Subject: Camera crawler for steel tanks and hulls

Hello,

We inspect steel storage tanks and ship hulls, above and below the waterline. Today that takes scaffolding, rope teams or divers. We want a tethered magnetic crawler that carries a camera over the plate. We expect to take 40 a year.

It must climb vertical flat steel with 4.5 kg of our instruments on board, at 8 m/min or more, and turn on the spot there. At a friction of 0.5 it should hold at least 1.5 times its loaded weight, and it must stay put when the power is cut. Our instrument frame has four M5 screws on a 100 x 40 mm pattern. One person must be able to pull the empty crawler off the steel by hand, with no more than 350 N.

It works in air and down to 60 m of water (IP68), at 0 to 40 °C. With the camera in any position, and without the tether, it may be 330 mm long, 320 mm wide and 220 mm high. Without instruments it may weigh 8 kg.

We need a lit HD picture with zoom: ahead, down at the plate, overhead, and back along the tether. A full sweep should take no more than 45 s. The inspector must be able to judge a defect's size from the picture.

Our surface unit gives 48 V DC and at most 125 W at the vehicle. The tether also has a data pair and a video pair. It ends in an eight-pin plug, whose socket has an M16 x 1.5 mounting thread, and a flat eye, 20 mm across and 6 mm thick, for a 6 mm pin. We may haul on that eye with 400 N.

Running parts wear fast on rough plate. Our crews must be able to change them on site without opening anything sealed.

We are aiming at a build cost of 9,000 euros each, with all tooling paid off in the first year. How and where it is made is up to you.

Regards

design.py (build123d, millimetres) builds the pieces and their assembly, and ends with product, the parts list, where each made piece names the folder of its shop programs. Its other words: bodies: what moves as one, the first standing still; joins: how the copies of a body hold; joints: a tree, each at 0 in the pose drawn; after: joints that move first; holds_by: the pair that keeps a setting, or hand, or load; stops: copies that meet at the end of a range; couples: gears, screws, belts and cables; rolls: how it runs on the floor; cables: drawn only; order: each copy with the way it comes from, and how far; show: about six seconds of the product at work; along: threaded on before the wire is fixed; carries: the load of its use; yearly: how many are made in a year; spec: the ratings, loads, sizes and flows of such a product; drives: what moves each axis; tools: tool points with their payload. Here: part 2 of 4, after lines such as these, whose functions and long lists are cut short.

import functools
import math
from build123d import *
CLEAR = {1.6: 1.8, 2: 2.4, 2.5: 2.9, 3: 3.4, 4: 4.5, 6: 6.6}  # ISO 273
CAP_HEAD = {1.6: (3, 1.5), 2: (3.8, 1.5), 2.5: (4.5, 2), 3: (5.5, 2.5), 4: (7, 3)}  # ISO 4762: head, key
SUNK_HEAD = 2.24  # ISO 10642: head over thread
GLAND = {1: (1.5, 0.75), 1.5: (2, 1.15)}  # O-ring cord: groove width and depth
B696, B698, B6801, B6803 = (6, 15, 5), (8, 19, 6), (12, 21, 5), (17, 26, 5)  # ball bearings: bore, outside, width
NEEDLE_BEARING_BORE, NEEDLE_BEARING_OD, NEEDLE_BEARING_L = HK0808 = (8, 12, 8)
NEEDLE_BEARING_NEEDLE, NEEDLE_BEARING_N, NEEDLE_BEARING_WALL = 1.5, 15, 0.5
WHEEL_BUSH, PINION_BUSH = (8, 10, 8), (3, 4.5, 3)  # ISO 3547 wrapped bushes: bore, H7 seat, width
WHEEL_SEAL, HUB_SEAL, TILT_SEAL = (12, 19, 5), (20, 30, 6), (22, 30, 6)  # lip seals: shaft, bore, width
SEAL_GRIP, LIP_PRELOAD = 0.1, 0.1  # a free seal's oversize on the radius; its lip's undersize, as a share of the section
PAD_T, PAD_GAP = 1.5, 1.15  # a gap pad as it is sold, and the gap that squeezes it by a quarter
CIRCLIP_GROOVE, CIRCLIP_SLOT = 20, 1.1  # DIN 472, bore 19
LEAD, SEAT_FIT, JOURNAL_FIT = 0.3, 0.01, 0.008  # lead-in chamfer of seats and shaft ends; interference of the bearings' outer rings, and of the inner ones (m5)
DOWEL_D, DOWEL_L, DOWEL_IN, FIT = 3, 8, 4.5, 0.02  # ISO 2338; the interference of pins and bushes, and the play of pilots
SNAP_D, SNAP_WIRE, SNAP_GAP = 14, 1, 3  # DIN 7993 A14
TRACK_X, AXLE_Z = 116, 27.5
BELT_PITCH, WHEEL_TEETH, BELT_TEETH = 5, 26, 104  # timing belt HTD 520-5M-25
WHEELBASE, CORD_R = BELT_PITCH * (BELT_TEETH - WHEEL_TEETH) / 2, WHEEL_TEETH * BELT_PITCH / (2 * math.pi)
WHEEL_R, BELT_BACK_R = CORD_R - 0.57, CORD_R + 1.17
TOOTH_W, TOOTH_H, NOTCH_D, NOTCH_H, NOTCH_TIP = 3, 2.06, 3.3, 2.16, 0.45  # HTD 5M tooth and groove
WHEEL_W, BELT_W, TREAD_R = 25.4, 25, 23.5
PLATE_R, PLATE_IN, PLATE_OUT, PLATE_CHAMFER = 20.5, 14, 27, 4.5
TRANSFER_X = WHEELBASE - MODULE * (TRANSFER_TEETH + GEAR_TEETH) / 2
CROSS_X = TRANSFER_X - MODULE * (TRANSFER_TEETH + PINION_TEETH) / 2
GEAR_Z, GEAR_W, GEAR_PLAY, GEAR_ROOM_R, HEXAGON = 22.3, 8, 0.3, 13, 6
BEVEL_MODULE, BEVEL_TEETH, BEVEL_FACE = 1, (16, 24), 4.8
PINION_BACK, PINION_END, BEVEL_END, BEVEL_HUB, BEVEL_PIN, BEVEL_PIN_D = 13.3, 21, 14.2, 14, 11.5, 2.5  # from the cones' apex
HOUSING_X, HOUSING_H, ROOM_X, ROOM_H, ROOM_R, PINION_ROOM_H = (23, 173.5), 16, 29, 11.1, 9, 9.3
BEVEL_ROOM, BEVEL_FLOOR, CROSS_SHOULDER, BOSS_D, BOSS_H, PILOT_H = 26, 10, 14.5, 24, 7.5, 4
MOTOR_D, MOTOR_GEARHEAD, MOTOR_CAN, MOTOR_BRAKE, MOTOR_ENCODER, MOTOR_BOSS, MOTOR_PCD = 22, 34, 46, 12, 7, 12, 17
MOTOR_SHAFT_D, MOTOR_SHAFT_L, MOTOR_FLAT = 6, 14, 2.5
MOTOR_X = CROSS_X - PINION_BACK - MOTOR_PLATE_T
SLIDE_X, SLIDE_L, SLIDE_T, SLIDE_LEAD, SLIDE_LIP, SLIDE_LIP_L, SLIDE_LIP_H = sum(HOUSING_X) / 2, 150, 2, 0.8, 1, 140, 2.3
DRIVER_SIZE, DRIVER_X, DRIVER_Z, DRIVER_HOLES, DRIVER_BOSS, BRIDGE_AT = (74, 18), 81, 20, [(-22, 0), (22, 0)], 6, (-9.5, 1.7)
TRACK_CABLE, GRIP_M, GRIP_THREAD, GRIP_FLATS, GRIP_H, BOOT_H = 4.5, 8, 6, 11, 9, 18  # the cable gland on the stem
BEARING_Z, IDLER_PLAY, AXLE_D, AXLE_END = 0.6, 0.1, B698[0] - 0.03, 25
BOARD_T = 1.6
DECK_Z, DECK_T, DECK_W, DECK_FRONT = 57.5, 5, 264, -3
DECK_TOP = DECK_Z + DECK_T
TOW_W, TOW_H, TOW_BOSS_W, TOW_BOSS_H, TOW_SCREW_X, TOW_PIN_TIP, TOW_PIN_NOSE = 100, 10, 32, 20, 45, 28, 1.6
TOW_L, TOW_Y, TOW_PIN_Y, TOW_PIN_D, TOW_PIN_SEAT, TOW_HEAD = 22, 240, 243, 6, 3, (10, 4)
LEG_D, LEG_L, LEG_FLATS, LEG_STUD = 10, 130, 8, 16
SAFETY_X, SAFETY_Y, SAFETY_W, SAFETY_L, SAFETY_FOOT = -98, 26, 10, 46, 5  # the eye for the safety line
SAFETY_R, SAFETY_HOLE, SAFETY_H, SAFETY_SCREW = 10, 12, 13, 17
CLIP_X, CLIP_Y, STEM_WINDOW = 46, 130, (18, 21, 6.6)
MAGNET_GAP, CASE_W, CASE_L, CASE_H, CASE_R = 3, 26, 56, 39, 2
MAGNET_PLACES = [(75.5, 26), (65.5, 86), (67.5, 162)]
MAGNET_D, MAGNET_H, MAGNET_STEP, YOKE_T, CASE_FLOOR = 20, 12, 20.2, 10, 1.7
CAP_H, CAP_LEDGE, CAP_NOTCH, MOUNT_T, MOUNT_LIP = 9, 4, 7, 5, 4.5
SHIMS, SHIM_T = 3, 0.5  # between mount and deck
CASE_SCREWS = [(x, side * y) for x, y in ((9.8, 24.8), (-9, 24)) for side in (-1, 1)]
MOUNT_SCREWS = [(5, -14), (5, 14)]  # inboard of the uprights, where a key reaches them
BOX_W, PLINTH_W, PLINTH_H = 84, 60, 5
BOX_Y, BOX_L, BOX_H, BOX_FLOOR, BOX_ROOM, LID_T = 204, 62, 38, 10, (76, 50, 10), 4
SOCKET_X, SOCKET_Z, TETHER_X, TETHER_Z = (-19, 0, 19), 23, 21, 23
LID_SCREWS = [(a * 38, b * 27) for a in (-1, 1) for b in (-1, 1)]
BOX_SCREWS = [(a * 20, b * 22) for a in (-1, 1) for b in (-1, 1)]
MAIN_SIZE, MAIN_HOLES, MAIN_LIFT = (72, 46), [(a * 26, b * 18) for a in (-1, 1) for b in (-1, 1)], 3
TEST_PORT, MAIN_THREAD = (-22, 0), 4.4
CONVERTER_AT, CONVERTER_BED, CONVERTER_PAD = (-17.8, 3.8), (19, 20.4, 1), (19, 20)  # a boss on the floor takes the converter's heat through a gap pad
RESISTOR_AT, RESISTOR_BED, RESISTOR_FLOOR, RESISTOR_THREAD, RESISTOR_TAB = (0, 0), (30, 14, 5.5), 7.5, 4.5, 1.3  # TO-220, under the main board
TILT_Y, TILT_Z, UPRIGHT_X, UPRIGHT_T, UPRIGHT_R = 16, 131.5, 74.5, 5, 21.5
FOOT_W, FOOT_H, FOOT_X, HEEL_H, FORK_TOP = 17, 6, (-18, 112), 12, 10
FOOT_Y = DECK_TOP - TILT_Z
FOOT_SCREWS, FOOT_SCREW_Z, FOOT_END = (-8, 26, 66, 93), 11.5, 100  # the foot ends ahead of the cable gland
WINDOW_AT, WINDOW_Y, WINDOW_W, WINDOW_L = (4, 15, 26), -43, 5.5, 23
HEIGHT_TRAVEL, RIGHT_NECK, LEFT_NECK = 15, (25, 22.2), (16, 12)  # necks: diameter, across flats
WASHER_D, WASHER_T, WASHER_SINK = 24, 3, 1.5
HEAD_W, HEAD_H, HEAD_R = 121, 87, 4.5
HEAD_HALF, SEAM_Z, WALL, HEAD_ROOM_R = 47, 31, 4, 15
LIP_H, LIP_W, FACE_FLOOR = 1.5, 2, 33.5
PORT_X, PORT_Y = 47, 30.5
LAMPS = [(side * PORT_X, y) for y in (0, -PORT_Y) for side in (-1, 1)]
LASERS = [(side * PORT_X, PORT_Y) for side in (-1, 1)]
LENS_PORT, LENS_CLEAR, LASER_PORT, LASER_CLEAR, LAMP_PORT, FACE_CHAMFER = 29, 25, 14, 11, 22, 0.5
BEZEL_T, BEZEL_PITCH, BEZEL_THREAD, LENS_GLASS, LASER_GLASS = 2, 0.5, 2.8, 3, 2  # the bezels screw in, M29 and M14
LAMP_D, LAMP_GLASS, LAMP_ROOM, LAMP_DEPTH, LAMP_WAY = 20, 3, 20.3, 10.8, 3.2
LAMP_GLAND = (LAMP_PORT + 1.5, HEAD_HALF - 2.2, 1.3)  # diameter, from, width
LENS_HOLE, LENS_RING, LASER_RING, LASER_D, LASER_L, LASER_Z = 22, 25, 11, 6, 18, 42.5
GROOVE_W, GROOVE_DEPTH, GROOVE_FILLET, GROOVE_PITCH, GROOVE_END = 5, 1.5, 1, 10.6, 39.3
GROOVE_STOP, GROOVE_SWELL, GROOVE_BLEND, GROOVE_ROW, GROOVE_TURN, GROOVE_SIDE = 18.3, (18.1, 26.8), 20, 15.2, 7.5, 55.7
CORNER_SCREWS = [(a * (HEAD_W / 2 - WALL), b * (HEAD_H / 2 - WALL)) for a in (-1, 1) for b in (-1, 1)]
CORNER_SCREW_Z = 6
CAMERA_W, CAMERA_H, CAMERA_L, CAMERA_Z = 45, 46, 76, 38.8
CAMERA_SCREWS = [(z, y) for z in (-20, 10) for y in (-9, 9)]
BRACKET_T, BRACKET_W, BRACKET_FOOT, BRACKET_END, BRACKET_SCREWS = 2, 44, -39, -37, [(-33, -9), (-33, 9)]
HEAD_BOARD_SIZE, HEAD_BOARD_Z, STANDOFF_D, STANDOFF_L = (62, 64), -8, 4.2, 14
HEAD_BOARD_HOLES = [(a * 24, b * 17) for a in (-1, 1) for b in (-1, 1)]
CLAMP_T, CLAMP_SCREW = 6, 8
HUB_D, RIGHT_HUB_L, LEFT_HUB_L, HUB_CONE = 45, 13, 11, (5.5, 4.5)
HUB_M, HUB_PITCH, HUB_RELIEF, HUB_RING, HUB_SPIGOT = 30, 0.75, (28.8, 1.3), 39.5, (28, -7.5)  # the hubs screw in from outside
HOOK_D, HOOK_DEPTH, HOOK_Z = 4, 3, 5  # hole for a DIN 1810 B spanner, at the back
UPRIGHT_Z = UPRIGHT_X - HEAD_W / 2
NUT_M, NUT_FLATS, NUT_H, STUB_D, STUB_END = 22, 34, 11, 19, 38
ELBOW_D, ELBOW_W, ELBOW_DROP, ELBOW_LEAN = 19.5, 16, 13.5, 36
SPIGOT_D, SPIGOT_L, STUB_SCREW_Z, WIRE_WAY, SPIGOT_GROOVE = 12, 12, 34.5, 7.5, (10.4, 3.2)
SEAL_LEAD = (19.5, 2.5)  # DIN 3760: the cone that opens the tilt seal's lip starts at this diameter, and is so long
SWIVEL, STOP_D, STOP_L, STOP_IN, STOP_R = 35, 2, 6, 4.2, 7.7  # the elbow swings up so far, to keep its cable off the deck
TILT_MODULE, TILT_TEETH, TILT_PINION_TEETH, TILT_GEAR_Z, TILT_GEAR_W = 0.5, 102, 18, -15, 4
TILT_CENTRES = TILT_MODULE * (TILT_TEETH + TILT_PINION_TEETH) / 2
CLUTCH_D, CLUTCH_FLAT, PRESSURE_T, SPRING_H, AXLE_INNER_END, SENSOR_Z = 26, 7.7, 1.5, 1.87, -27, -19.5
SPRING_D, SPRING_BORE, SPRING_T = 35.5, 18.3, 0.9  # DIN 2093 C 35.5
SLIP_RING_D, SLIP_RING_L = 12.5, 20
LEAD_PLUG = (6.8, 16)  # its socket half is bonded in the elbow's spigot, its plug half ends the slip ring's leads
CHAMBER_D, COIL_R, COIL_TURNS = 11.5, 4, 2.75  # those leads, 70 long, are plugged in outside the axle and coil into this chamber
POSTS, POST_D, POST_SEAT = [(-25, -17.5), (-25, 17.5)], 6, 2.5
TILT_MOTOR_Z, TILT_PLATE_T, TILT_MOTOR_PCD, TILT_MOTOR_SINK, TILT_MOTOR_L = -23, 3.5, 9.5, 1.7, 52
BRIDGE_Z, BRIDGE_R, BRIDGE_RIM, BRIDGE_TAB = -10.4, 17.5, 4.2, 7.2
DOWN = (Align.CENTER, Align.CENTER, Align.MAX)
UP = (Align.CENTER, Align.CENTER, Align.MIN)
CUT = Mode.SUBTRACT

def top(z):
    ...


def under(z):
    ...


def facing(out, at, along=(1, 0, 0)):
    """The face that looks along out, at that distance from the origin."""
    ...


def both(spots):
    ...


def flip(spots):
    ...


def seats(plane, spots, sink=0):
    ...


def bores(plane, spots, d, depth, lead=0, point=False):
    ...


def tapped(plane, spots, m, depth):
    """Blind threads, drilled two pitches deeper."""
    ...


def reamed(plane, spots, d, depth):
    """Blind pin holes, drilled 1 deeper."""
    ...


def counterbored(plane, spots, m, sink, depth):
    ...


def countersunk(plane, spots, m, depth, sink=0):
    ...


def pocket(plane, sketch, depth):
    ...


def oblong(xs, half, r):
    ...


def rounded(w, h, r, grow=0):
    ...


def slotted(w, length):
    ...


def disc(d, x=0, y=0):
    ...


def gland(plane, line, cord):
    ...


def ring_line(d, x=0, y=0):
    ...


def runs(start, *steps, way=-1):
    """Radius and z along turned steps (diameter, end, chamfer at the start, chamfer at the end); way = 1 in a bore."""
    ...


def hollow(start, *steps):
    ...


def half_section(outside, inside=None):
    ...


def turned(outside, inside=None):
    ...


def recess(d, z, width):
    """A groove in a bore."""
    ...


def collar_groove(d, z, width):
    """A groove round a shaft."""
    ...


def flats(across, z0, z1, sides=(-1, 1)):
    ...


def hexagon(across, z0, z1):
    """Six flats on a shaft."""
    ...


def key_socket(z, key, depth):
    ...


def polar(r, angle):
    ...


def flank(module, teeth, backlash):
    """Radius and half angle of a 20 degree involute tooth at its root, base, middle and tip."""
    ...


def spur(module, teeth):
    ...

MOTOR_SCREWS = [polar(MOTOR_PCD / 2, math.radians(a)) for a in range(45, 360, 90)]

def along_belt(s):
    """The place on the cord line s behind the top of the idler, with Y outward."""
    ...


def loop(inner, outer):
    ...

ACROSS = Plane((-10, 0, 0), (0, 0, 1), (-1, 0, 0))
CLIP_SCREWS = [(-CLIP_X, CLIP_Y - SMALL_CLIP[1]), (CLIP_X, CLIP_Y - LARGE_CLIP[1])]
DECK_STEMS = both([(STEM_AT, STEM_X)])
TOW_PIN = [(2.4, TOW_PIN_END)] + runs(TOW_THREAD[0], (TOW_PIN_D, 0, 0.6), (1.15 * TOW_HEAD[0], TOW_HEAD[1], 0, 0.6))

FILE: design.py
def make_tow_pin():  # a shackle pin: it screws out, and goes back through the eye of the tether's strength member
    with BuildPart() as pin:
        turned(TOW_PIN)
        fillet(pin.edges().group_by(Axis.Z)[0], TOW_PIN_NOSE)
        hexagon(TOW_HEAD[0], 0, TOW_HEAD[1])
    return pin.part


def make_safety_eye():  # for the hook of the safety line
    foot = SAFETY_L / 2
    with BuildPart() as eye:
        with BuildSketch(Plane.YZ) as outline:
            Polygon((-foot, 0), (foot, 0), (foot, SAFETY_FOOT), (SAFETY_R, SAFETY_FOOT), (SAFETY_R, SAFETY_H),
                    (-SAFETY_R, SAFETY_H), (-SAFETY_R, SAFETY_FOOT), (-foot, SAFETY_FOOT), align=None)
            fillet([v for v in outline.vertices() if abs(v.Y - SAFETY_FOOT) < 0.01 and abs(v.X) < foot - 1], 3)
            with Locations((0, SAFETY_H)):
                Circle(SAFETY_R)
                Circle(SAFETY_HOLE / 2, mode=CUT)
        extrude(amount=SAFETY_W / 2, both=True)
        bores(top(SAFETY_FOOT), [(0, -SAFETY_SCREW), (0, SAFETY_SCREW)], CLEAR[4], SAFETY_FOOT)
    return eye.part


def make_payload_leg():  # it screws onto a stud in the deck, and takes a screw of the instrument frame in its top
    with BuildPart() as leg:
        turned(runs(0, (LEG_D, LEG_L, 0.5, 0.5)))
        tapped(under(0), [(0, 0)], 5, LEG_STUD - DECK_T + 0.2)
        tapped(top(LEG_L), [(0, 0)], 5, 12)
        flats(LEG_FLATS, 20, 28)
    return leg.part


def magnet_slot(d):
    return slotted(d, MAGNET_STEP + d)


def make_magnet_housing():
    with BuildPart() as case:
        extrude(rounded(CASE_W, CASE_L, CASE_R), CASE_H)
        pocket(top(CASE_H), magnet_slot(MAGNET_D + 0.3), CASE_H - CASE_FLOOR)
        tapped(top(CASE_H), CASE_SCREWS, 3, 7)
    return case.part


def make_yoke():
    with BuildPart() as yoke:
        extrude(magnet_slot(MAGNET_D - 0.4), YOKE_T)
    return yoke.part


def make_magnet_potting():
    with BuildPart() as resin:
        extrude(magnet_slot(MAGNET_D + 0.24), 3)
    return resin.part


def make_magnet_cap():
    with BuildPart() as cap:
        extrude(rounded(CASE_W, CASE_L, 1), CAP_H)
        with BuildSketch(top(CAP_LEDGE)):
            with Locations(*[(CASE_W / 2, side * CASE_L / 2) for side in (-1, 1)]):
                RectangleRounded(2 * CAP_NOTCH, 2 * CAP_NOTCH, 3.2)
        extrude(amount=CAP_H, mode=CUT)
        bores(top(CAP_H), CASE_SCREWS[:2], CLEAR[3], CAP_H)
        counterbored(top(CAP_H), CASE_SCREWS[2:], 3, CAP_H - CAP_LEDGE, CAP_H)
        bores(top(CAP_H), MOUNT_SCREWS, 3, CAP_H)
        pocket(top(CAP_H), rounded(20, 19, 3.5), CAP_H - 1.5)
    return cap.part


def mount_plate(thickness):
    extrude(oblong((-CASE_W / 2 - MOUNT_LIP, CASE_W / 2), CASE_L / 2, 1), thickness)
    pocket(top(thickness), oblong((-11.5, 7), 8, 3), thickness)


def make_magnet_mount():
    with BuildPart() as mount:
        mount_plate(MOUNT_T)
        bores(top(MOUNT_T), MOUNT_SCREWS, CLEAR[3], MOUNT_T)
    return mount.part


def make_magnet_shim():  # as the lugs wear, the two screws are slackened and one shim is drawn out inboard, which lifts the magnets
    with BuildPart() as shim:
        mount_plate(SHIM_T)
        with BuildSketch():
            with Locations(*[(x - CASE_W / 2, y) for x, y in MOUNT_SCREWS]):
                SlotCenterToCenter(CASE_W, CLEAR[3])
        extrude(amount=SHIM_T, mode=CUT)
    return shim.part


def lid_seal_line(grow=0):
    return rounded(*BOX_ROOM, 2 + grow)


BOX_FRONT, BOX_REAR = facing((0, -1, 0), BOX_L / 2), facing((0, 1, 0), BOX_L / 2, (-1, 0, 0))
BOX_SOCKETS, BOX_TETHER = [(x, SOCKET_Z) for x in SOCKET_X], [(-TETHER_X, TETHER_Z)]
BOX_WALL, CONVERTER_BED_Z = (BOX_L - BOX_ROOM[1]) / 2, BOX_FLOOR + MAIN_LIFT - PAD_GAP


def make_junction_box():
    with BuildPart() as box:
        extrude(rounded(PLINTH_W, BOX_L, 1), PLINTH_H)
        extrude(top(PLINTH_H) * rounded(BOX_W, BOX_L, 4), BOX_H - PLINTH_H)
        pocket(top(BOX_H), rounded(*BOX_ROOM), BOX_H - BOX_FLOOR)
        extrude(top(BOX_FLOOR) * Pos(CONVERTER_AT) * rounded(*CONVERTER_BED), CONVERTER_BED_Z - BOX_FLOOR)
        gland(top(BOX_H), lid_seal_line, 1.5)
        tapped(top(BOX_H), LID_SCREWS, 3, 7)
        tapped(top(BOX_FLOOR), MAIN_HOLES, 2.5, MAIN_THREAD)
        pocket(top(BOX_FLOOR), Pos(RESISTOR_AT[0] + 8, RESISTOR_AT[1]) * rounded(*RESISTOR_BED), BOX_FLOOR - RESISTOR_FLOOR)
        tapped(top(RESISTOR_FLOOR), [RESISTOR_AT], 3, RESISTOR_THREAD)
        tapped(under(0), BOX_SCREWS, 4, 6.2)
        bores(BOX_FRONT, BOX_SOCKETS, 10, BOX_WALL)  # M10 x 1
        bores(BOX_REAR, BOX_TETHER, 16, BOX_WALL)  # M16 x 1.5
    return box.part


def make_box_lid():
    with BuildPart() as lid:
        extrude(rounded(BOX_W, BOX_L, 4), LID_T)
        extrude(rounded(*BOX_ROOM, -0.1) - rounded(*BOX_ROOM, -2), -1.5)
        bores(top(LID_T), LID_SCREWS, CLEAR[3], LID_T)
        bores(top(LID_T), [TEST_PORT], 4, LID_T)
    return lid.part


# ================================================================ uprights
FOOT = Plane((0, FOOT_Y + FOOT_H, 0), (1, 0, 0), (0, 1, 0))
FOOT_SINK = 0.4


def touch(point, side):
    """Where a line from point touches the upright's round top."""
    return polar(UPRIGHT_R, math.atan2(point[1], point[0]) + side * math.acos(UPRIGHT_R / math.hypot(*point)))


def upright(neck, fork):
    toe, heel = (FOOT_X[0], FOOT_Y + FOOT_H), (FOOT_X[1], FOOT_Y + HEEL_H)
    with BuildPart() as plate:
        with BuildSketch() as side:
            with BuildLine():
                Polyline(touch(toe, -1), toe, (FOOT_X[0], FOOT_Y), (FOOT_X[1], FOOT_Y), heel, touch(heel, 1))
                ThreePointArc(touch(heel, 1), (0, UPRIGHT_R), touch(toe, -1))
            make_face()
            with Locations((0, -HEIGHT_TRAVEL / 2 + 10 * fork)):
                RectangleRounded(neck[1] + 0.1, neck[0] + HEIGHT_TRAVEL + 20 * fork, 3.2, mode=CUT)
            if fork:
                with Locations((0, FORK_TOP + 20)):
                    Rectangle(200, 40, mode=CUT)
                fillet([v for v in side.vertices() if abs(v.Y - FORK_TOP) < 0.01], 2.5)
            with Locations(*[(x, WINDOW_Y) for x in WINDOW_AT]):
                SlotOverall(WINDOW_L, WINDOW_W, rotation=90, mode=CUT)
        extrude(amount=UPRIGHT_T)
        with Locations((FOOT_X[0], FOOT_Y, 0)):
            Box(FOOT_END - FOOT_X[0], FOOT_H, FOOT_W, align=Align.MIN)
        countersunk(FOOT, [(x, -FOOT_SCREW_Z) for x in FOOT_SCREWS], 3, FOOT_H, FOOT_SINK)
        if not fork:
            with BuildSketch(top(UPRIGHT_T)):  # track of the clamp washer
                with Locations((0, -HEIGHT_TRAVEL / 2)):
                    SlotCenterToCenter(HEIGHT_TRAVEL, WASHER_D + 0.6, rotation=90)
            extrude(amount=-WASHER_SINK, mode=CUT)
    return plate.part


def make_right_upright():
    with BuildPart() as plate:
        add(upright(RIGHT_NECK, True))
    return plate.part


def make_left_upright():
    with BuildPart() as plate:
        add(upright(LEFT_NECK, False))
        mirror(about=Plane.XY, mode=Mode.REPLACE)
    return plate.part


CLAMP_WASHER = (runs(0, (WASHER_D, WASHER_T, 0, 0.8)), hollow(0, (CLEAR[4], WASHER_T, 0, (SUNK_HEAD * 4 - CLEAR[4]) / 2)))


def make_clamp_washer():
    with BuildPart() as washer:
        turned(*CLAMP_WASHER)
    return washer.part


# ================================================================ camera head
def head_room(grow=0):
    return rounded(HEAD_W - 2 * WALL, HEAD_H - 2 * WALL, HEAD_ROOM_R, grow)


def head_seal_line(grow=0):
    return head_room(WALL / 2 + grow)


def groove_lines():
    """Centre lines of the cooling grooves in the face."""
    lines = []
    for side in (-1, 1):
        with BuildLine() as line:
            Line((0, side * GROOVE_END), (0, side * GROOVE_STOP))
        lines.append(line.wire())
        for k, swell in enumerate(GROOVE_SWELL, 1):  # these part round the lens
            x = k * GROOVE_PITCH
            turn = math.acos((x + GROOVE_BLEND) / (swell + GROOVE_BLEND))
            y, (mx, my) = (swell + GROOVE_BLEND) * math.sin(turn), polar(swell, turn)
            with BuildLine() as line:
                Line((side * x, GROOVE_END), (side * x, y))
                TangentArc((side * x, y), (side * mx, my), tangent=(0, -1))
                ThreePointArc((side * mx, my), (side * swell, 0), (side * mx, -my))
                TangentArc((side * x, -y), (side * mx, -my), tangent=(0, 1))
                Line((side * x, -y), (side * x, -GROOVE_END))
            lines.append(line.wire())
        for way in (-1, 1):  # these turn out between the ports
            with BuildLine() as line:
                x = side * 3 * GROOVE_PITCH
                FilletPolyline((x, way * GROOVE_END), (x, way * GROOVE_ROW), (side * GROOVE_SIDE, way * GROOVE_ROW), radius=GROOVE_TURN)
            lines.append(line.wire())
    return lines


def face_grooves():
    with BuildPart() as grooves:
        for line in groove_lines():
            extrude(top(HEAD_HALF - GROOVE_DEPTH) * Face(line.offset_2d(GROOVE_W / 2)), 2 * GROOVE_DEPTH, dir=(0, 0, 1))
        fillet(grooves.edges().group_by(Axis.Z)[0], GROOVE_FILLET)
    return grooves.part


CLAMP_SCREWS = both([(PORT_X - CLAMP_SCREW, PORT_Y)])
LENS_Z, LASER_GLASS_Z = HEAD_HALF - BEZEL_T - LENS_GLASS, HEAD_HALF - BEZEL_T - LASER_GLASS


def make_camera_face():
    front, back = top(HEAD_HALF), under(FACE_FLOOR)
    with BuildPart() as face:
        extrude(top(SEAM_Z) * rounded(HEAD_W, HEAD_H, HEAD_R), HEAD_HALF - SEAM_Z)
        chamfer(face.edges().group_by(Axis.Z)[-1], FACE_CHAMFER)
        extrude(top(SEAM_Z) * head_room(-0.1), -LIP_H)
        pocket(under(SEAM_Z - LIP_H), head_room(-LIP_W), FACE_FLOOR - SEAM_Z + LIP_H)
        pocket(back, rounded(CAMERA_W + 2, CAMERA_H + 22, 3.5), CAMERA_Z + 0.2 - FACE_FLOOR)
        gland(under(SEAM_Z), head_seal_line, 1.5)
        add(face_grooves(), mode=CUT)
        bores(front, [(0, 0)], LENS_PORT - BEZEL_PITCH, HEAD_HALF - LENS_Z)
        bores(front, [(0, 0)], LENS_PORT, BEZEL_THREAD)
        bores(front, [(0, 0)], LENS_HOLE, HEAD_HALF - FACE_FLOOR)
        gland(top(LENS_Z), ring_line(LENS_RING), 1)
        bores(front, LASERS, LASER_PORT - BEZEL_PITCH, HEAD_HALF - LASER_GLASS_Z)
        bores(front, LASERS, LASER_PORT, BEZEL_THREAD)
        bores(front, LASERS, LASER_D + 0.1, HEAD_HALF - FACE_FLOOR)
        for x, y in LASERS:
            gland(top(LASER_GLASS_Z), ring_line(LASER_RING, x, y), 1)
        bores(front, LAMPS, LAMP_PORT, LAMP_GLASS, LEAD)
        bores(top(sum(LAMP_GLAND[1:])), LAMPS, LAMP_GLAND[0], LAMP_GLAND[2])
        bores(front, LAMPS, LAMP_ROOM, LAMP_DEPTH)
        bores(front, LAMPS, LAMP_WAY, HEAD_HALF - FACE_FLOOR)
        tapped(under(SEAM_Z), CORNER_SCREWS, 3, 6)
        tapped(back, flip(BRACKET_SCREWS), 3, 7)
        tapped(back, flip(CLAMP_SCREWS), 2.5, 4.8)
    return face.part


HEAD_SIDES = {side: Plane((side * HEAD_W / 2, 0, 0), (0, 0, -side), (side, 0, 0)) for side in (-1, 1)}
HEAD_PORT = (-36, 26)  # test plug


def make_camera_shell():
    with BuildPart() as shell:
        extrude(top(-HEAD_HALF) * rounded(HEAD_W, HEAD_H, HEAD_R), HEAD_HALF + SEAM_Z)
        pocket(top(SEAM_Z), head_room(), HEAD_HALF + SEAM_Z - WALL)
        counterbored(under(-HEAD_HALF), CORNER_SCREWS, 3, HEAD_HALF + CORNER_SCREW_Z, HEAD_HALF + SEAM_Z)
        bores(under(-HEAD_HALF), flip([HEAD_PORT]), 4, WALL)
        for side in HEAD_SIDES.values():
            bores(side, [(0, 0)], HUB_M, WALL)
        bores(HEAD_SIDES[1], POSTS, CLEAR[3], WALL)
    return shell.part


def bezel(port, clear):  # screwed down with a rubber cup until the glass sits on its ledge
    return runs(0, (port, BEZEL_T, LEAD)), hollow(0, (clear, BEZEL_T, 0, 0.5))


LENS_BEZEL, LASER_BEZEL = bezel(LENS_PORT, LENS_CLEAR), bezel(LASER_PORT, LASER_CLEAR)


def make_lens_bezel():
    with BuildPart() as ring:
        turned(*LENS_BEZEL)
    return ring.part


def make_laser_bezel():
    with BuildPart() as ring:
        turned(*LASER_BEZEL)
    return ring.part


CLAMP_FOOT = Plane((0, -7, 0), (1, 0, 0), (0, -1, 0))


def make_laser_clamp():  # on a jig the laser is turned until its line is upright, then locked
    with BuildPart() as clamp:
        with BuildSketch():
            with Locations((-3.5, -1.25)):
                RectangleRounded(16, 11.5, 3.5)
        extrude(amount=CLAMP_T / 2, both=True)
        bores(top(CLAMP_T / 2), [(0, 0)], LASER_D + 0.1, CLAMP_T)
        bores(top(CLAMP_T / 2), [(-CLAMP_SCREW, 0)], CLEAR[2.5], CLAMP_T)
        bores(CLAMP_FOOT, [(0, 0)], 2.5, 7)
    return clamp.part


WEB = Plane((-CAMERA_W / 2 - BRACKET_T, 0, 0), (0, 0, 1), (-1, 0, 0))
STANDOFFS = [(HEAD_BOARD_Z + z, y) for z, y in HEAD_BOARD_HOLES]


def make_camera_bracket():
    x, z = -CAMERA_W / 2, FACE_FLOOR
    with BuildPart() as bracket:
        with BuildSketch(Plane.XZ) as side:
            Polygon((x, z), (BRACKET_FOOT, z), (BRACKET_FOOT, z - BRACKET_T), (x - BRACKET_T, z - BRACKET_T), (x - BRACKET_T, BRACKET_END), (x, BRACKET_END), align=None)
            fillet(side.vertices().sort_by_distance((x, z))[0], 2 * BRACKET_T)
            fillet(side.vertices().sort_by_distance((x - BRACKET_T, z - BRACKET_T))[0], BRACKET_T)
        extrude(amount=BRACKET_W / 2, both=True)
        bores(top(z), BRACKET_SCREWS, CLEAR[3], BRACKET_T)
        bores(WEB, CAMERA_SCREWS, CLEAR[2], BRACKET_T)
        bores(WEB, STANDOFFS, STANDOFF_D, BRACKET_T)
    return bracket.part


# ================================================================ tilt joint
SEAL_SEAT_Z = B6803[2]
COLLAR_Z, LAND_Z = SEAL_SEAT_Z + TILT_SEAL[2] + 0.3, SEAL_SEAT_Z + SEAL_LEAD[1]
LEAD_CONE = [(SEAL_LEAD[0] / 2, SEAL_SEAT_Z)]
HUB_THREAD = ((HUB_M, -HUB_RELIEF[1], 0.4), (HUB_RELIEF[0], 0))
HUB_BORE = ((23, 0), (B6803[1], SEAL_SEAT_Z, 0, LEAD), (TILT_SEAL[1], LEFT_HUB_L, 0, LEAD))
RIGHT_HUB = (runs(HUB_SPIGOT[1], (HUB_SPIGOT[0] - FIT, 0.2 - WALL, LEAD), *HUB_THREAD, (HUB_D, RIGHT_HUB_L - HUB_CONE[1])) + [(HUB_D / 2 - HUB_CONE[0], RIGHT_HUB_L)],
             hollow(HUB_SPIGOT[1], *HUB_BORE, (31, RIGHT_HUB_L)))
LEFT_HUB = (runs(0.2 - WALL, *HUB_THREAD, (HUB_D, LEFT_HUB_L, 0, 0.5)), hollow(0.2 - WALL, *HUB_BORE))


def hub(section):
    turned(*section)
    gland(under(0), ring_line(HUB_RING), 1.5)
    bores(Plane((HUB_D / 2, 0, HOOK_Z), (0, 1, 0), (1, 0, 0)), [(0, 0)], HOOK_D, HOOK_DEPTH, point=True)


def make_right_hub():
    with BuildPart() as piece:
        hub(RIGHT_HUB)
    return piece.part


def make_left_hub():
    with BuildPart() as piece:
        hub(LEFT_HUB)
    return piece.part


NECK_END = UPRIGHT_Z + UPRIGHT_T - 0.3
NUT_Z = UPRIGHT_Z + UPRIGHT_T

PRESSURE_Z, BACKING_Z = TILT_GEAR_Z - 1 - PRESSURE_T, TILT_GEAR_Z + TILT_GEAR_W + 1
SLEEVE_Z, LOCK_NUT_Z = BACKING_Z + PRESSURE_T, PRESSURE_Z - 2 * SPRING_H - 5
CLUTCH_THREAD_END, CLUTCH_FLAT_END = PRESSURE_Z - 0.5, SLEEVE_Z + 0.5
RIGHT_AXLE = (runs(AXLE_INNER_END, (B6803[0], SEAL_SEAT_Z, 0.7)) + LEAD_CONE
              + runs(LAND_Z, (TILT_SEAL[0], COLLAR_Z), (30, UPRIGHT_Z), (RIGHT_NECK[0], NECK_END), (NUT_M, NUT_Z + NUT_H + 0.5, 0, 1), (STUB_D, STUB_END, 0, LEAD)),
              hollow(AXLE_INNER_END, (SLIP_RING_D + 0.1, AXLE_INNER_END + SLIP_RING_L, LEAD), (CHAMBER_D, STUB_END - SPIGOT_L - 0.3), (SPIGOT_D, STUB_END, 0, LEAD)))
NUT_RELIEF = (19.8, NECK_END, 2.5)  # diameter, from, width
SPIGOT_GLAND = (SPIGOT_D + 1.5, STUB_END - 8.3, 1.3)
STUB_SIDE = Plane((STUB_D / 2, 0, STUB_SCREW_Z), (0, 1, 0), (1, 0, 0))


def make_right_axle():  # ground where the seal runs
    with BuildPart() as axle:
        turned(*RIGHT_AXLE)
        collar_groove(*NUT_RELIEF)
        recess(*SPIGOT_GLAND)
        flats(RIGHT_NECK[1], UPRIGHT_Z, NECK_END)
        flats(2 * CLUTCH_FLAT, AXLE_INNER_END, CLUTCH_FLAT_END, (1,))
        bores(STUB_SIDE, [(0, 0)], 3, STUB_D / 2)
        with BuildSketch(top(STUB_END)):  # the ends of this slot stop the elbow
            SlotArc(Edge.make_circle(STOP_R, start_angle=90 + ELBOW_LEAN, end_angle=90 + ELBOW_LEAN + SWIVEL), STOP_D + 0.1)
        extrude(amount=STOP_IN - STOP_L - 0.2, mode=CUT)
    return axle.part


LEFT_NECK_END = UPRIGHT_Z + UPRIGHT_T - WASHER_SINK - 0.3
SENSOR_SEAT, LEFT_AXLE_THREAD = (6.1, 2.5), 10
LEFT_AXLE = runs(SENSOR_Z, (10, -1, LEAD), (B6803[0], COLLAR_Z, LEAD)) + [(HUB_D / 2, COLLAR_Z), (HUB_D / 2, COLLAR_Z + 0.5), (UPRIGHT_R, UPRIGHT_Z)]
LEFT_AXLE += runs(UPRIGHT_Z, (LEFT_NECK[0], LEFT_NECK_END))
SEAL_SLEEVE = (LEAD_CONE + runs(LAND_Z, (TILT_SEAL[0], COLLAR_Z)), hollow(SEAL_SEAT_Z, (B6803[0] + 2 * FIT, COLLAR_Z, 0, LEAD)))


def make_left_axle():  # the angle sensor's magnet sits in its inner end
    with BuildPart() as axle:
        turned(LEFT_AXLE)
        bores(under(SENSOR_Z), [(0, 0)], *SENSOR_SEAT)
        flats(LEFT_NECK[1], UPRIGHT_Z, LEFT_NECK_END)
        tapped(top(LEFT_NECK_END), [(0, 0)], 4, LEFT_AXLE_THREAD)
    return axle.part


def make_seal_sleeve():  # the ground land of the left seal, bonded on the aluminium axle
    with BuildPart() as sleeve:
        turned(*SEAL_SLEEVE)
    return sleeve.part


CLUTCH_SLEEVE = (runs(SLEEVE_Z, (19.8, 0)), hollow(SLEEVE_Z, (B6803[0] + 0.1, 0, LEAD)))


def make_clutch_sleeve():  # a spacer, which carries no torque
    with BuildPart() as sleeve:
        turned(*CLUTCH_SLEEVE)
    return sleeve.part


def make_pressure_washer():  # one backs each lining, keyed to the axle by its flat
    with BuildPart() as washer:
        with BuildSketch():
            Circle(CLUTCH_D / 2 + 0.5)
            Circle(B6803[0] / 2 + FIT, mode=CUT)
            with Locations((CLUTCH_FLAT + FIT, 0)):
                Rectangle(2, 10, align=(Align.MIN, Align.CENTER))
        extrude(amount=PRESSURE_T)
    return washer.part


TILT_GEAR_BORE = hollow(0, (B6803[0] + 0.06, TILT_GEAR_W, 0, LEAD))


def make_tilt_gear():
    with BuildPart() as gear:
        extrude(spur(TILT_MODULE, TILT_TEETH), TILT_GEAR_W)
        revolve(half_section(TILT_GEAR_BORE), Axis.Z, mode=CUT)
        bores(top(TILT_GEAR_W), [polar(18.5, k * math.pi / 4) for k in range(8)], 8, TILT_GEAR_W)
    return gear.part


PINION_W, PINION_HUB, PINION_SCREW_Z = 4.6, (7, 3.8), 6.5
PINION_SIDE = Plane((PINION_HUB[0] / 2, 0, PINION_SCREW_Z), (0, 1, 0), (1, 0, 0))


def make_tilt_pinion():
    with BuildPart() as gear:
        extrude(spur(TILT_MODULE, TILT_PINION_TEETH), PINION_W)
        extrude(top(PINION_W) * disc(PINION_HUB[0]), PINION_HUB[1])
        bores(under(0), [(0, 0)], 3, PINION_W + PINION_HUB[1])
        bores(PINION_SIDE, [(0, 0)], 2, PINION_HUB[0] / 2)
    return gear.part


TILT_MOTOR_AT = (0, -TILT_CENTRES)
TILT_MOTOR_SCREWS = [(side * TILT_MOTOR_PCD / 2, -TILT_CENTRES) for side in (-1, 1)]
POST_TOP = BRIDGE_Z + POST_SEAT


def make_pinion_bridge():  # centred on the hub, it places the motor bracket and bears the end of the pinion's shaft
    (x, _), (_, y) = POSTS
    with BuildPart() as bridge:
        with BuildSketch(top(BRIDGE_Z)) as plan:
            add(oblong((x - BRIDGE_RIM, BRIDGE_R), y + BRIDGE_RIM, BRIDGE_RIM))
            with Locations((0, -TILT_CENTRES / 2)):
                SlotCenterToCenter(TILT_CENTRES, BRIDGE_TAB, rotation=90)
            fillet([v for v in plan.vertices() if abs(abs(v.X) - BRIDGE_TAB / 2) < 0.01 and abs(v.Y + y + BRIDGE_RIM) < 0.01], 3.2)
        extrude(amount=PINION_BUSH[2])
        extrude(top(BRIDGE_Z) * oblong((x - BRIDGE_RIM, BRIDGE_R), y + BRIDGE_RIM, BRIDGE_RIM), -WALL - BRIDGE_Z)
        bores(top(-WALL), [(0, 0)], HUB_SPIGOT[0], -WALL - BRIDGE_Z, LEAD)
        bores(top(-WALL), [TILT_MOTOR_AT], PINION_BUSH[1], -WALL - BRIDGE_Z)
        bores(top(-WALL), POSTS, CLEAR[3], -WALL - BRIDGE_Z)
        bores(under(BRIDGE_Z), POSTS, POST_D + FIT, POST_SEAT, LEAD)
    return bridge.part


def make_motor_bracket():
    (x, low), (_, high) = POSTS
    with BuildPart() as bracket:
        with BuildSketch(top(TILT_MOTOR_Z)) as plan:
            Polygon((x - 3.2, high + 3.2), (x - 3.2, low - 4), (-8, -TILT_CENTRES - 7), (8, -TILT_CENTRES - 7), (8, -TILT_CENTRES + 7), (-7, -TILT_CENTRES + 9),
                    (x + 6.5, low + 5), (x + 6.5, high + 3.2), align=None)
            fillet(plan.vertices(), 3.2)
        extrude(amount=TILT_PLATE_T)
        with Locations(*seats(top(TILT_MOTOR_Z), POSTS)):
            Cylinder(POST_D / 2, POST_TOP - TILT_MOTOR_Z, align=UP)
        tapped(top(POST_TOP), POSTS, 3, 8)
        bores(under(TILT_MOTOR_Z), flip([TILT_MOTOR_AT]), 6 + FIT, 1.2)
        bores(under(TILT_MOTOR_Z), flip([TILT_MOTOR_AT]), 3.6, TILT_PLATE_T)
        counterbored(top(TILT_MOTOR_Z + TILT_PLATE_T), TILT_MOTOR_SCREWS, 1.6, TILT_MOTOR_SINK, TILT_PLATE_T)
    return bracket.part


ELBOW_FOOT = Plane((0, -ELBOW_DROP, ELBOW_W / 2), (1, 0, 0), (0, -1, 0))
LEAD_PLUG_Z = -SPIGOT_L - LEAD_PLUG[1] / 2
ELBOW_GROOVE = (SPIGOT_GROOVE[0], STUB_SCREW_Z - STUB_END - SPIGOT_GROOVE[1] / 2, SPIGOT_GROOVE[1])  # the set screw's tip stands in it


def make_elbow():
    with BuildPart() as elbow:
        with BuildSketch():
            Circle(ELBOW_D / 2)
            Rectangle(ELBOW_D, ELBOW_DROP, align=(Align.CENTER, Align.MAX))
        extrude(amount=ELBOW_W)
        Cylinder(SPIGOT_D / 2 - 0.03, SPIGOT_L, align=DOWN)
        chamfer(elbow.edges().group_by(Axis.Z)[0], 0.5)
        collar_groove(*ELBOW_GROOVE)
        reamed(under(0), flip([(0, STOP_R)]), STOP_D + FIT, STOP_IN)
        bores(under(-SPIGOT_L), [(0, 0)], WIRE_WAY, SPIGOT_L + ELBOW_W / 2, point=True)
        bores(ELBOW_FOOT, [(0, 0)], 9, ELBOW_DROP + 1, point=True)
        bores(ELBOW_FOOT, [(0, 0)], 10, 8)  # M10 x 1
    return elbow.part


# ================================================================ circuit boards, bare
def board(size, corner, holes):
    extrude(rounded(*size, corner), BOARD_T)
    bores(top(BOARD_T), holes, BOARD_HOLE, BOARD_T)


DRIVER_CORNER, MAIN_CORNER, HEAD_BOARD_CORNER, BOARD_HOLE = 1, 8, 2, 2.7
DRIVER_PLUGS = {"supply": (32.8, 0), "motor": (-31.8, 0), "encoder": (-14, -5.6)}
PLUG_ROW = 8.5  # the main board's plugs stand back from the sockets in the walls, so that their leads can arch over
MAIN_PLUGS = {"left": (-14, -PLUG_ROW), "right": (0, -PLUG_ROW), "head": (14.5, -PLUG_ROW), "tether": (18, PLUG_ROW), "resistor": (31, 11.4)}
HEAD_PLUGS = {"slip ring": (-2, 27), "camera": (18, 27), "lasers": (-23, 27), "motor": (0, -27), "spots": (-23, -27), "floods": (-12, -27)}


def make_driver_board():
    with BuildPart() as pcb:
        board(DRIVER_SIZE, DRIVER_CORNER, DRIVER_HOLES)
    return pcb.part


def make_main_board():
    with BuildPart() as pcb:
        board(MAIN_SIZE, MAIN_CORNER, MAIN_HOLES)
    return pcb.part


def make_head_board():
    with BuildPart() as pcb:
        board(HEAD_BOARD_SIZE, HEAD_BOARD_CORNER, HEAD_BOARD_HOLES)
    return pcb.part


# ================================================================ bought parts
def make_cap_screw(m, length):
    head, key = CAP_HEAD[m]
    with BuildPart() as screw:
        turned(runs(-length, (m, 0, 0.12 * m), (head, m, 0, 0.08 * m)))
        key_socket(m, key, 0.55 * m)
    return screw.part


def make_sunk_screw(m, length):
    sunk = (SUNK_HEAD - 1) * m / 2
    with BuildPart() as screw:
        turned(runs(-length, (m, -sunk, 0.1 * m)) + [(SUNK_HEAD * m / 2, 0)])
        key_socket(0, 0.63 * m, 0.44 * m)
    return screw.part


def make_button_screw(m, length):
    with BuildPart() as screw:
        with BuildSketch(Plane.XZ):
            with BuildLine():
                Polyline((0.38 * m, 0.55 * m), (0, 0.55 * m), (0, -length), *runs(-length, (m, 0, 0.12 * m), (1.9 * m, 0.083 * m)))
                RadiusArc((0.95 * m, 0.083 * m), (0.38 * m, 0.55 * m), -1.1 * m)
            make_face()
        revolve(axis=Axis.Z)
        key_socket(0.55 * m, 0.62 * m, 0.35 * m)
    return screw.part


def make_set_screw(m, length):
    with BuildPart() as screw:
        turned(runs(-length, (m, 0, 0.12 * m)))
        key_socket(0, m / 2, 0.39 * length)
    return screw.part


def make_pin(d, length, lead=0.2):
    with BuildPart() as pin:
        turned(runs(0, (d, length, lead, lead)))
    return pin.part


def make_spring_pin(d, length):
    with BuildPart() as pin:
        turned(runs(0, (d, length, 0.2, 0.2)), hollow(0, (0.6 * d, length)))
        Box(d, 0.12 * d, length, align=(Align.MIN, Align.CENTER, Align.MIN), mode=CUT)
    return pin.part


def make_ring(bore, outside, height):
    with BuildPart() as ring:
        turned(runs(0, (outside, height)), hollow(0, (bore, height)) if bore else None)
    return ring.part


def make_inner_ring(bore, outside, width):
    with BuildPart() as ring:
        turned(runs(0, (bore + 0.32 * (outside - bore), width)), hollow(0, (bore, width, LEAD, LEAD)))
    return ring.part


def make_outer_ring(bore, outside, width):
    with BuildPart() as ring:
        turned(runs(0, (outside, width, LEAD, LEAD)), hollow(0, (bore + 0.32 * (outside - bore) + 0.4, width)))
    return ring.part


def make_bush(bore, outside, width):  # it is sold oversize, and has this bore once it is pressed into its seat
    with BuildPart() as bush:
        turned(runs(0, (outside + FIT, width, LEAD, LEAD)), hollow(0, (bore + FIT, width)))
    return bush.part


def make_needle_bearing_cup():
    with BuildPart() as cup:
        Cylinder(NEEDLE_BEARING_OD / 2, NEEDLE_BEARING_L)
        fillet(cup.edges().filter_by(GeomType.CIRCLE), 0.8 * NEEDLE_BEARING_WALL)  # drawn and rolled over
        Cylinder(NEEDLE_BEARING_OD / 2 - NEEDLE_BEARING_WALL, NEEDLE_BEARING_L - 2 * NEEDLE_BEARING_WALL, mode=Mode.SUBTRACT)
        Cylinder(NEEDLE_BEARING_BORE / 2 + 0.2 * NEEDLE_BEARING_NEEDLE, NEEDLE_BEARING_L, mode=Mode.SUBTRACT)  # the lips keep the cage in
    return Pos(0, 0, NEEDLE_BEARING_L / 2) * cup.part


def make_needle_bearing_needles():
    middle, room = (NEEDLE_BEARING_BORE + NEEDLE_BEARING_NEEDLE) / 2, NEEDLE_BEARING_L - 2 * NEEDLE_BEARING_WALL
    with BuildPart() as needles:
        Cylinder(middle + 0.25 * NEEDLE_BEARING_NEEDLE, room - 0.2)  # the cage
        Cylinder(middle - 0.2 * NEEDLE_BEARING_NEEDLE, room, mode=Mode.SUBTRACT)
        with PolarLocations(middle, NEEDLE_BEARING_N):
            Cylinder(NEEDLE_BEARING_NEEDLE / 2 - 0.01, room - 0.4 * NEEDLE_BEARING_NEEDLE - 0.6)
    return Pos(0, 0, NEEDLE_BEARING_L / 2) * needles.part


def make_snap_ring():
    with BuildPart() as ring:
        Torus(SNAP_D / 2, SNAP_WIRE / 2)
        Box(SNAP_D, SNAP_GAP, 2 * SNAP_WIRE, align=(Align.MIN, Align.CENTER, Align.CENTER), mode=CUT)
    return ring.part


def make_toothed_belt():
    tooth = (TOOTH_H + TOOTH_W / 2 + 0.1) / 2
    with BuildPart() as belt:
        with BuildSketch():
            add(loop(WHEEL_R, BELT_BACK_R))
            with Locations(*[along_belt(k * BELT_PITCH) * Pos(0, WHEEL_R - CORD_R - TOOTH_H + tooth) for k in range(BELT_TEETH)]):
                SlotOverall(2 * tooth, TOOTH_W, rotation=90)
        extrude(amount=BELT_W / 2, both=True)
    return belt.part


def make_lip_seal(shaft, bore, width):
    """At its free size, with lip and jacket drawn into shaft and bore. The open side, at +Z, faces the water."""
    r, h = shaft / 2, (bore - shaft) / 2 + SEAL_GRIP
    lip = r - LIP_PRELOAD * h
    with BuildPart() as seal:
        turned([(r + a * h, b * width) for a, b in ((0.9, 0), (1, 0.1), (1, 1), (0.72, 1), (0.72, 0.3), (0.36, 0.3), (0.28, 0.92), (0.12, 0.92))],
               [(r + 0.1 * h, 0), (r + 0.1 * h, 0.3 * width), (lip, 0.62 * width), (lip, 0.76 * width)])
        with Locations((0, 0, 0.7 * width)):  # the garter spring
            Torus(r + 0.36 * h, 0.13 * h)
    return seal.part


def make_o_ring(line, cord):
    path = line().face().outer_wire()
    with BuildPart() as ring:
        with BuildSketch(Plane(path @ 0, z_dir=path % 0)):
            Circle(cord / 2)
        sweep(path=path)
    return ring.part


def make_round_o_ring(middle, cord):
    with BuildPart() as ring:
        Torus(middle / 2, cord / 2)
    return ring.part


def make_circlip():
    outer, lug, width, hole, gap = CIRCLIP_GROOVE / 2, 4.1, 2.2, 2, 5
    reach, across = outer - lug + hole, gap / 2 + hole
    turn = math.asin(across / reach)
    with BuildPart() as ring:
        with BuildSketch():
            Circle(outer + width)
            with Locations((0, -0.2 * width)):
                Circle(outer - 0.8 * width, mode=CUT)
            with Locations(Rot(0, 0, math.degrees(turn)) * Pos(-gap / 4, -outer)):
                Rectangle(2 * hole + gap / 2, 2 * lug)
            mirror(about=Plane.YZ)
            Circle(outer, mode=Mode.INTERSECT)
            Rectangle(gap, 2 * outer, align=(Align.CENTER, Align.MAX), mode=CUT)
            with Locations(*[(side * across, -reach * math.cos(turn)) for side in (-1, 1)]):
                Circle(hole / 2, mode=CUT)
        extrude(amount=1)
    return ring.part


def bevel_gear(teeth, mate, hub):
    """Straight teeth on their body, with the pitch cone's apex at the origin. The hub's outline runs from its end, at -Z, to the back of the teeth."""
    angle, cone = math.atan2(teeth, mate), BEVEL_MODULE * math.hypot(teeth, mate) / 2
    sin, cos, small = math.sin(angle), math.cos(angle), 1 - BEVEL_FACE / cone
    form = flank(BEVEL_MODULE, teeth / cos, 0.12)
    form = [(form[0][0] - 0.4, form[1][1])] + form[1:]
    on_back = lambda r, turn: Vector(r * math.cos(turn) * cos, r * math.sin(turn), r * math.cos(turn) * sin - cone / cos)
    heel = [on_back(r, -half) for r, half in form] + [on_back(r, half) for r, half in form[::-1]]
    root, back = on_back(cone * sin / cos - 1.25 * BEVEL_MODULE, 0), hub[-1][1]
    turned(hub + [(root.X, back), (root.X, root.Z), (root.X * (small - 0.01), root.Z * (small - 0.01))])
    tooth = Solid.make_loft([Wire.make_polygon([p * size for p in heel]) for size in (0.995, small)], ruled=True)
    with PolarLocations(0, teeth):
        add(tooth)


def make_bevel_pinion():
    with BuildPart() as gear:
        bevel_gear(*BEVEL_TEETH, runs(-PINION_END, (B6801[0] + SEAT_FIT, -PINION_BACK, LEAD)))
        pocket(top(0), disc(MOTOR_SHAFT_D + FIT) - Pos(MOTOR_FLAT + FIT + 5, 0) * rounded(10, 10, 1), PINION_END)
    return gear.part


def make_bevel_wheel():
    with BuildPart() as gear:
        bevel_gear(*BEVEL_TEETH[::-1], runs(-BEVEL_END, (BEVEL_HUB, 0.3 - BEVEL_FLOOR, LEAD)))
        bores(under(-BEVEL_END), [(0, 0)], HK0808[0], BEVEL_END, LEAD)
        bores(ACROSS, [(-BEVEL_PIN, 0)], BEVEL_PIN_D, 20)
    return gear.part


MOTOR_TAIL = -MOTOR_GEARHEAD - MOTOR_CAN


def make_track_motor():
    with BuildPart() as motor:
        turned(runs(MOTOR_TAIL, (MOTOR_D - 0.4, -MOTOR_GEARHEAD, 0.5), (MOTOR_D, 0, 0, LEAD), (MOTOR_BOSS, 2, 0, LEAD)))
        bores(top(2), [(0, 0)], 6.06, 12)
        bores(top(0), MOTOR_SCREWS, 2.5, 6)
    return motor.part


def make_track_motor_shaft():
    with BuildPart() as shaft:
        turned(runs(-10, (MOTOR_SHAFT_D, MOTOR_SHAFT_L, 0, LEAD)))
        flats(2 * MOTOR_FLAT, 2.5, MOTOR_SHAFT_L, (1,))
    return shaft.part


def make_tilt_motor():
    with BuildPart() as motor:
        turned(runs(-TILT_MOTOR_L, (12.6, -30, 0.5), (13, 0), (6, 1)))
        bores(top(1), [(0, 0)], 3.04, 7)
        bores(top(0), both([(TILT_MOTOR_PCD / 2, 0)]), 1.6, 4)
    return motor.part


def make_tilt_motor_shaft():
    with BuildPart() as shaft:
        turned(runs(-6, (2.98, 15.5, 0, 0.2)))
        flats(2.4, 4, 9, (1,))
    return shaft.part


def make_camera():
    with BuildPart() as camera:
        extrude(rounded(CAMERA_W, CAMERA_H, 3), -CAMERA_L)
        turned(runs(0, (LENS_HOLE - 0.6, 2.5)))
        for d, depth in ((17, 0.8), (12, 1.6), (6.5, 2.4)):
            bores(top(2.5), [(0, 0)], d, depth, 0.6)
        bores(facing((-1, 0, 0), CAMERA_W / 2, (0, 0, 1)), [(z - CAMERA_Z, y) for z, y in CAMERA_SCREWS], 2, 4.5)
    return camera.part


LED_R, PEG_R, STAR_T, OPTIC_H = 5.3, 7.6, 1.6, 6


def make_lamp_star():
    with BuildPart() as star:
        Cylinder(LAMP_D / 2, STAR_T, align=UP)
        Cylinder(1.5, STAR_T, align=UP, mode=CUT)
        with PolarLocations(LED_R, 3, 90):
            Box(3.45, 3.45, STAR_T + 0.7, align=UP)
    return star.part


def make_lamp_optic():
    with BuildPart() as optic:
        with Locations((0, 0, 0.8)):
            with PolarLocations(LED_R, 3, 90):
                Cone(1.8, LAMP_D / 2 - LED_R, OPTIC_H - 0.8, align=UP)
        with PolarLocations(PEG_R, 3, 30):  # three pegs stand it on the board
            Cylinder(1.2, OPTIC_H - 0.4, align=UP)
        with Locations((0, 0, OPTIC_H - 1.6)):
            with PolarLocations(0, 3, 30):
                Box(PEG_R, 0.8, 0.8, align=(Align.MIN, Align.CENTER, Align.MIN))
        Cylinder(2, OPTIC_H - 0.4, align=UP)
        bores(top(OPTIC_H), [polar(LED_R, math.radians(a)) for a in (90, 210, 330)], 2.8, 3.5, 0.5)
    return optic.part


def make_laser():
    with BuildPart() as laser:
        turned(runs(-LASER_L, (LASER_D, 0, 0, LEAD)))
        bores(top(0), [(0, 0)], 2.6, 1, 0.5)
    return laser.part


def make_slip_ring():
    with BuildPart() as stator:
        turned(runs(-1.5, (15, 0), (SLIP_RING_D, SLIP_RING_L - 0.5)))
        bores(under(-1.5), [(0, 0)], 5.06, 14)
        recess(8.06, 0, 12.5)
    return stator.part


def make_slip_ring_rotor():
    with BuildPart() as rotor:
        turned(runs(-4.5, (5, 0.05), (8, 12.45)))
    return rotor.part


def make_axle_nut():
    corner = NUT_FLATS / math.sqrt(3)
    with BuildPart() as nut:
        with BuildSketch():
            RegularPolygon(corner, 6)
        extrude(amount=NUT_H)
        rim = [(NUT_FLATS / 2 - 0.5, 0), (corner + 0.2, 2), (corner + 0.2, NUT_H - 2), (NUT_FLATS / 2 - 0.5, NUT_H)]
        revolve(half_section(rim, hollow(0, (NUT_M, NUT_H))), Axis.Z, mode=Mode.INTERSECT)
    return nut.part


def make_lock_nut():
    with BuildPart() as nut:
        turned([(14, 0), (14, 3.8), (12, 5)], hollow(0, (B6803[0], 5)))
        with PolarLocations(14, 4, 45):
            Box(4, 4, 5, align=UP, mode=CUT)
    return nut.part


def make_disc_spring():
    with BuildPart() as spring:
        turned([(SPRING_BORE / 2 + 0.6, 0), (SPRING_D / 2, SPRING_H - SPRING_T), (SPRING_D / 2, SPRING_H)],
               [(SPRING_BORE / 2, 0), (SPRING_BORE / 2, SPRING_T), (SPRING_D / 2 - 0.6, SPRING_H)])
    return spring.part


SOCKET_HEX, PLUG_L, ELBOW_PLUG_L = 3.5, 24, 45


def make_socket(m, flats_across, nose):
    """Bulkhead connector with its seal under the hexagon; the thread points to -Z."""
    with BuildPart() as socket:
        with BuildSketch():
            RegularPolygon(flats_across / 2, 6, major_radius=False)
        extrude(amount=SOCKET_HEX)
        turned(runs(-6, (m, 0, 0.6), (m + 2, SOCKET_HEX + nose, 0, 0.5)))
        bores(top(SOCKET_HEX + nose), [(0, 0)], m - 2, nose - 2)
    return socket.part


def make_plug(sleeve, grip, length, tip):
    with BuildPart() as plug:
        turned(runs(0, (15.6, sleeve, 0.5), (16.6, sleeve + grip, LEAD, 0.8)) + [(5.5, sleeve + grip), (tip / 2, length)])
        bores(under(0), [(0, 0)], 12, 8)  # the locking sleeve's M12 x 1
        with Locations((0, 0, sleeve)):
            with PolarLocations(8.4, 24):
                Box(0.9, 0.8, grip, align=UP, mode=CUT)
    return plug.part


GRIP_SEAT = (7.5, 3)  # of the gland's rubber: diameter, from


def make_cable_gland():
    """Body and cap nut, with the seal under the hexagon; the thread points to -Z."""
    with BuildPart() as body:
        turned(runs(-GRIP_THREAD, (GRIP_M, 0, 0.7), (GRIP_FLATS - 0.5, GRIP_H, 0, 0.7)))
        for z, height in ((0, 2.5), (3.5, 4)):
            with BuildSketch(top(z)):
                RegularPolygon(GRIP_FLATS / 2, 6, major_radius=False)
            extrude(amount=height)
        revolve(half_section(hollow(-GRIP_THREAD, (5.2, GRIP_SEAT[1]), (GRIP_SEAT[0], GRIP_H))), Axis.Z, mode=CUT)
    return body.part


def make_gland_boot():
    """The rubber that the cap nut squeezes onto the cable's jacket, and its tapered boot."""
    with BuildPart() as boot:
        turned(runs(GRIP_SEAT[1], (GRIP_SEAT[0], GRIP_H)) + [(4.5, GRIP_H), (3, BOOT_H)], hollow(GRIP_SEAT[1], (TRACK_CABLE, BOOT_H)))
    return boot.part


CLIP_T, WASHER_M4 = 1.2, 0.8
CLIP_TOP = DECK_TOP + 2 * CLIP_T + 0.02


def make_p_clip(d, reach):
    r, b = d / 2 + CLIP_T / 2, 1 + CLIP_T / 2
    axis, leg, end = r + CLIP_T / 2, 1.5 * CLIP_T + 0.02, reach + 5
    fall = math.asin((axis - leg - b) / (r + b))
    xb, deg = (r + b) * math.cos(fall), math.degrees(fall)
    with BuildPart() as clip:
        with BuildLine(Plane.XZ) as path:
            Line((end, CLIP_T / 2), (0, CLIP_T / 2))
            CenterArc((0, axis), r, -90, -270 - deg)
            CenterArc((xb, leg + b), b, 180 - deg, 90 + deg)
            Line((xb, leg), (end, leg))
        with BuildSketch(Plane((end, 0, CLIP_T / 2), (0, 1, 0), (-1, 0, 0))):
            Rectangle(10, CLIP_T)
        sweep(path=path.line)
        bores(top(5), [(reach, 0)], 4.4, 5)
        fillet(clip.edges().filter_by(Axis.Z).group_by(Axis.X)[-1], 4)
    return clip.part


def make_brake_resistor():
    with BuildPart() as resistor:
        extrude(oblong((-3, 12.5), 5, 0.5), RESISTOR_TAB)
        extrude(oblong((3.5, 12.5), 5, 0.5), 4.4)
        bores(top(RESISTOR_TAB), [(0, 0)], 3.6, RESISTOR_TAB)
    return resistor.part


def make_pad(w, h, t):
    with BuildPart() as pad:
        extrude(rounded(w, h, 1), t)
    return pad.part


# ================================================================ places
SIDES = (-1, 1)
TRACKS = [Location(Plane((side * TRACK_X, 0, AXLE_Z), (0, 1, 0), (side, 0, 0))) for side in SIDES]
OVER = Rot(180, 0, 0)
MOTOR = Location(Plane((MOTOR_X, 0, 0), (0, 0, 1), (1, 0, 0)))
ROTOR = MOTOR * Rot(0, 0, 180 / BEVEL_TEETH[0])
BEVEL_WHEEL = Pos(CROSS_X, 0, 0) * OVER
SLIDES = [Pos(SLIDE_X, 0, 0) * Location(facing((0, side, 0), HOUSING_H, (side, 0, 0))) for side in SIDES]
DECK = Pos(0, 0, DECK_Z)
MAGNETS = [Pos(side * x, y, MAGNET_GAP) * Rot(0, 0, 90 + 90 * side) for side in SIDES for x, y in MAGNET_PLACES]
BOX = Pos(0, BOX_Y, DECK_TOP)
UPRIGHTS = [Location(Plane((side * UPRIGHT_X, TILT_Y, TILT_Z), (0, 1, 0), (1, 0, 0))) for side in SIDES]
HEAD = Location(Plane((0, TILT_Y, TILT_Z), (1, 0, 0), (0, -1, 0)))
LEFT, RIGHT = HUBS = [HEAD * Location(HEAD_SIDES[side]) for side in SIDES]
TILT_MOTOR = RIGHT * Pos(*TILT_MOTOR_AT, TILT_MOTOR_Z)
TILT_ROTOR = TILT_MOTOR * Rot(0, 0, 180 / TILT_PINION_TEETH)
TILT_PINION = TILT_ROTOR * Pos(0, 0, TILT_GEAR_Z + PINION_W - 0.3 - TILT_MOTOR_Z) * OVER
ELBOW = RIGHT * Pos(0, 0, STUB_END) * Rot(0, 0, ELBOW_LEAN)
ELBOW_SOCKET = ELBOW * Location(ELBOW_FOOT)
BOX_SOCKET_PLACES = [BOX * place for place in seats(BOX_FRONT, BOX_SOCKETS)]
HEAD_BOARD = HEAD * Location(Plane((-CAMERA_W / 2 - STANDOFF_L - BOARD_T, 0, HEAD_BOARD_Z), (0, 0, -1), (1, 0, 0)))
MAIN_BOARD = BOX * Pos(0, 0, BOX_FLOOR + MAIN_LIFT)
LASER_CLAMPS = [HEAD * Pos(x, y, FACE_FLOOR - CLAMP_T / 2) * Rot(0, 180 * (x < 0), 0) for x, y in LASERS]
LAMP_PLACES = [HEAD * Pos(x, y, HEAD_HALF - LAMP_DEPTH) * Rot(0, 0, 180 * (y == 0)) for x, y in LAMPS]
CLIPS = [Pos(x, CLIP_Y, DECK_TOP) * Rot(0, 0, -90) for x, _ in CLIP_SCREWS]
STEMS = [Pos(x, y, AXLE_Z + HOUSING_H) for x, y in DECK_STEMS]
TEST_PLUGS = [Pos(x, y, AXLE_Z - HOUSING_H) * OVER for x, y in DECK_STEMS]
SMALL_PORTS = [BOX * Pos(*TEST_PORT, BOX_H + LID_T), HEAD * Pos(*HEAD_PORT, -HEAD_HALF) * OVER]
FLANGES = [Pos(x, 0, 0) * side * Pos(0, 0, WHEEL_W / 2) for x in (0, WHEELBASE) for side in (OVER, Location())]


def at(frames, places, piece):
    frames, places = ([x] if isinstance(x, Location) else x for x in (frames, places))
    return [frame * place * piece for frame in frames for place in places]


def ring_seat(z, cord, way=1):
    """An O-ring lies on the floor of its groove, in a face at z that looks that way."""
    return Pos(0, 0, z + way * (cord / 2 - GLAND[cord][1]))


if __name__ == "__main__":
    here = Location()
    rear = Pos(WHEELBASE, 0, 0)

    outward = lambda z, play=IDLER_PLAY: [OVER * Pos(0, 0, z - play), Pos(0, 0, z - play), rear * Pos(0, 0, z)]
    inward = lambda x, z: Pos(x, 0, -z) * OVER
    needle_bearings = [inward(CROSS_X, PLATE_IN), inward(TRANSFER_X, GEAR_Z)]
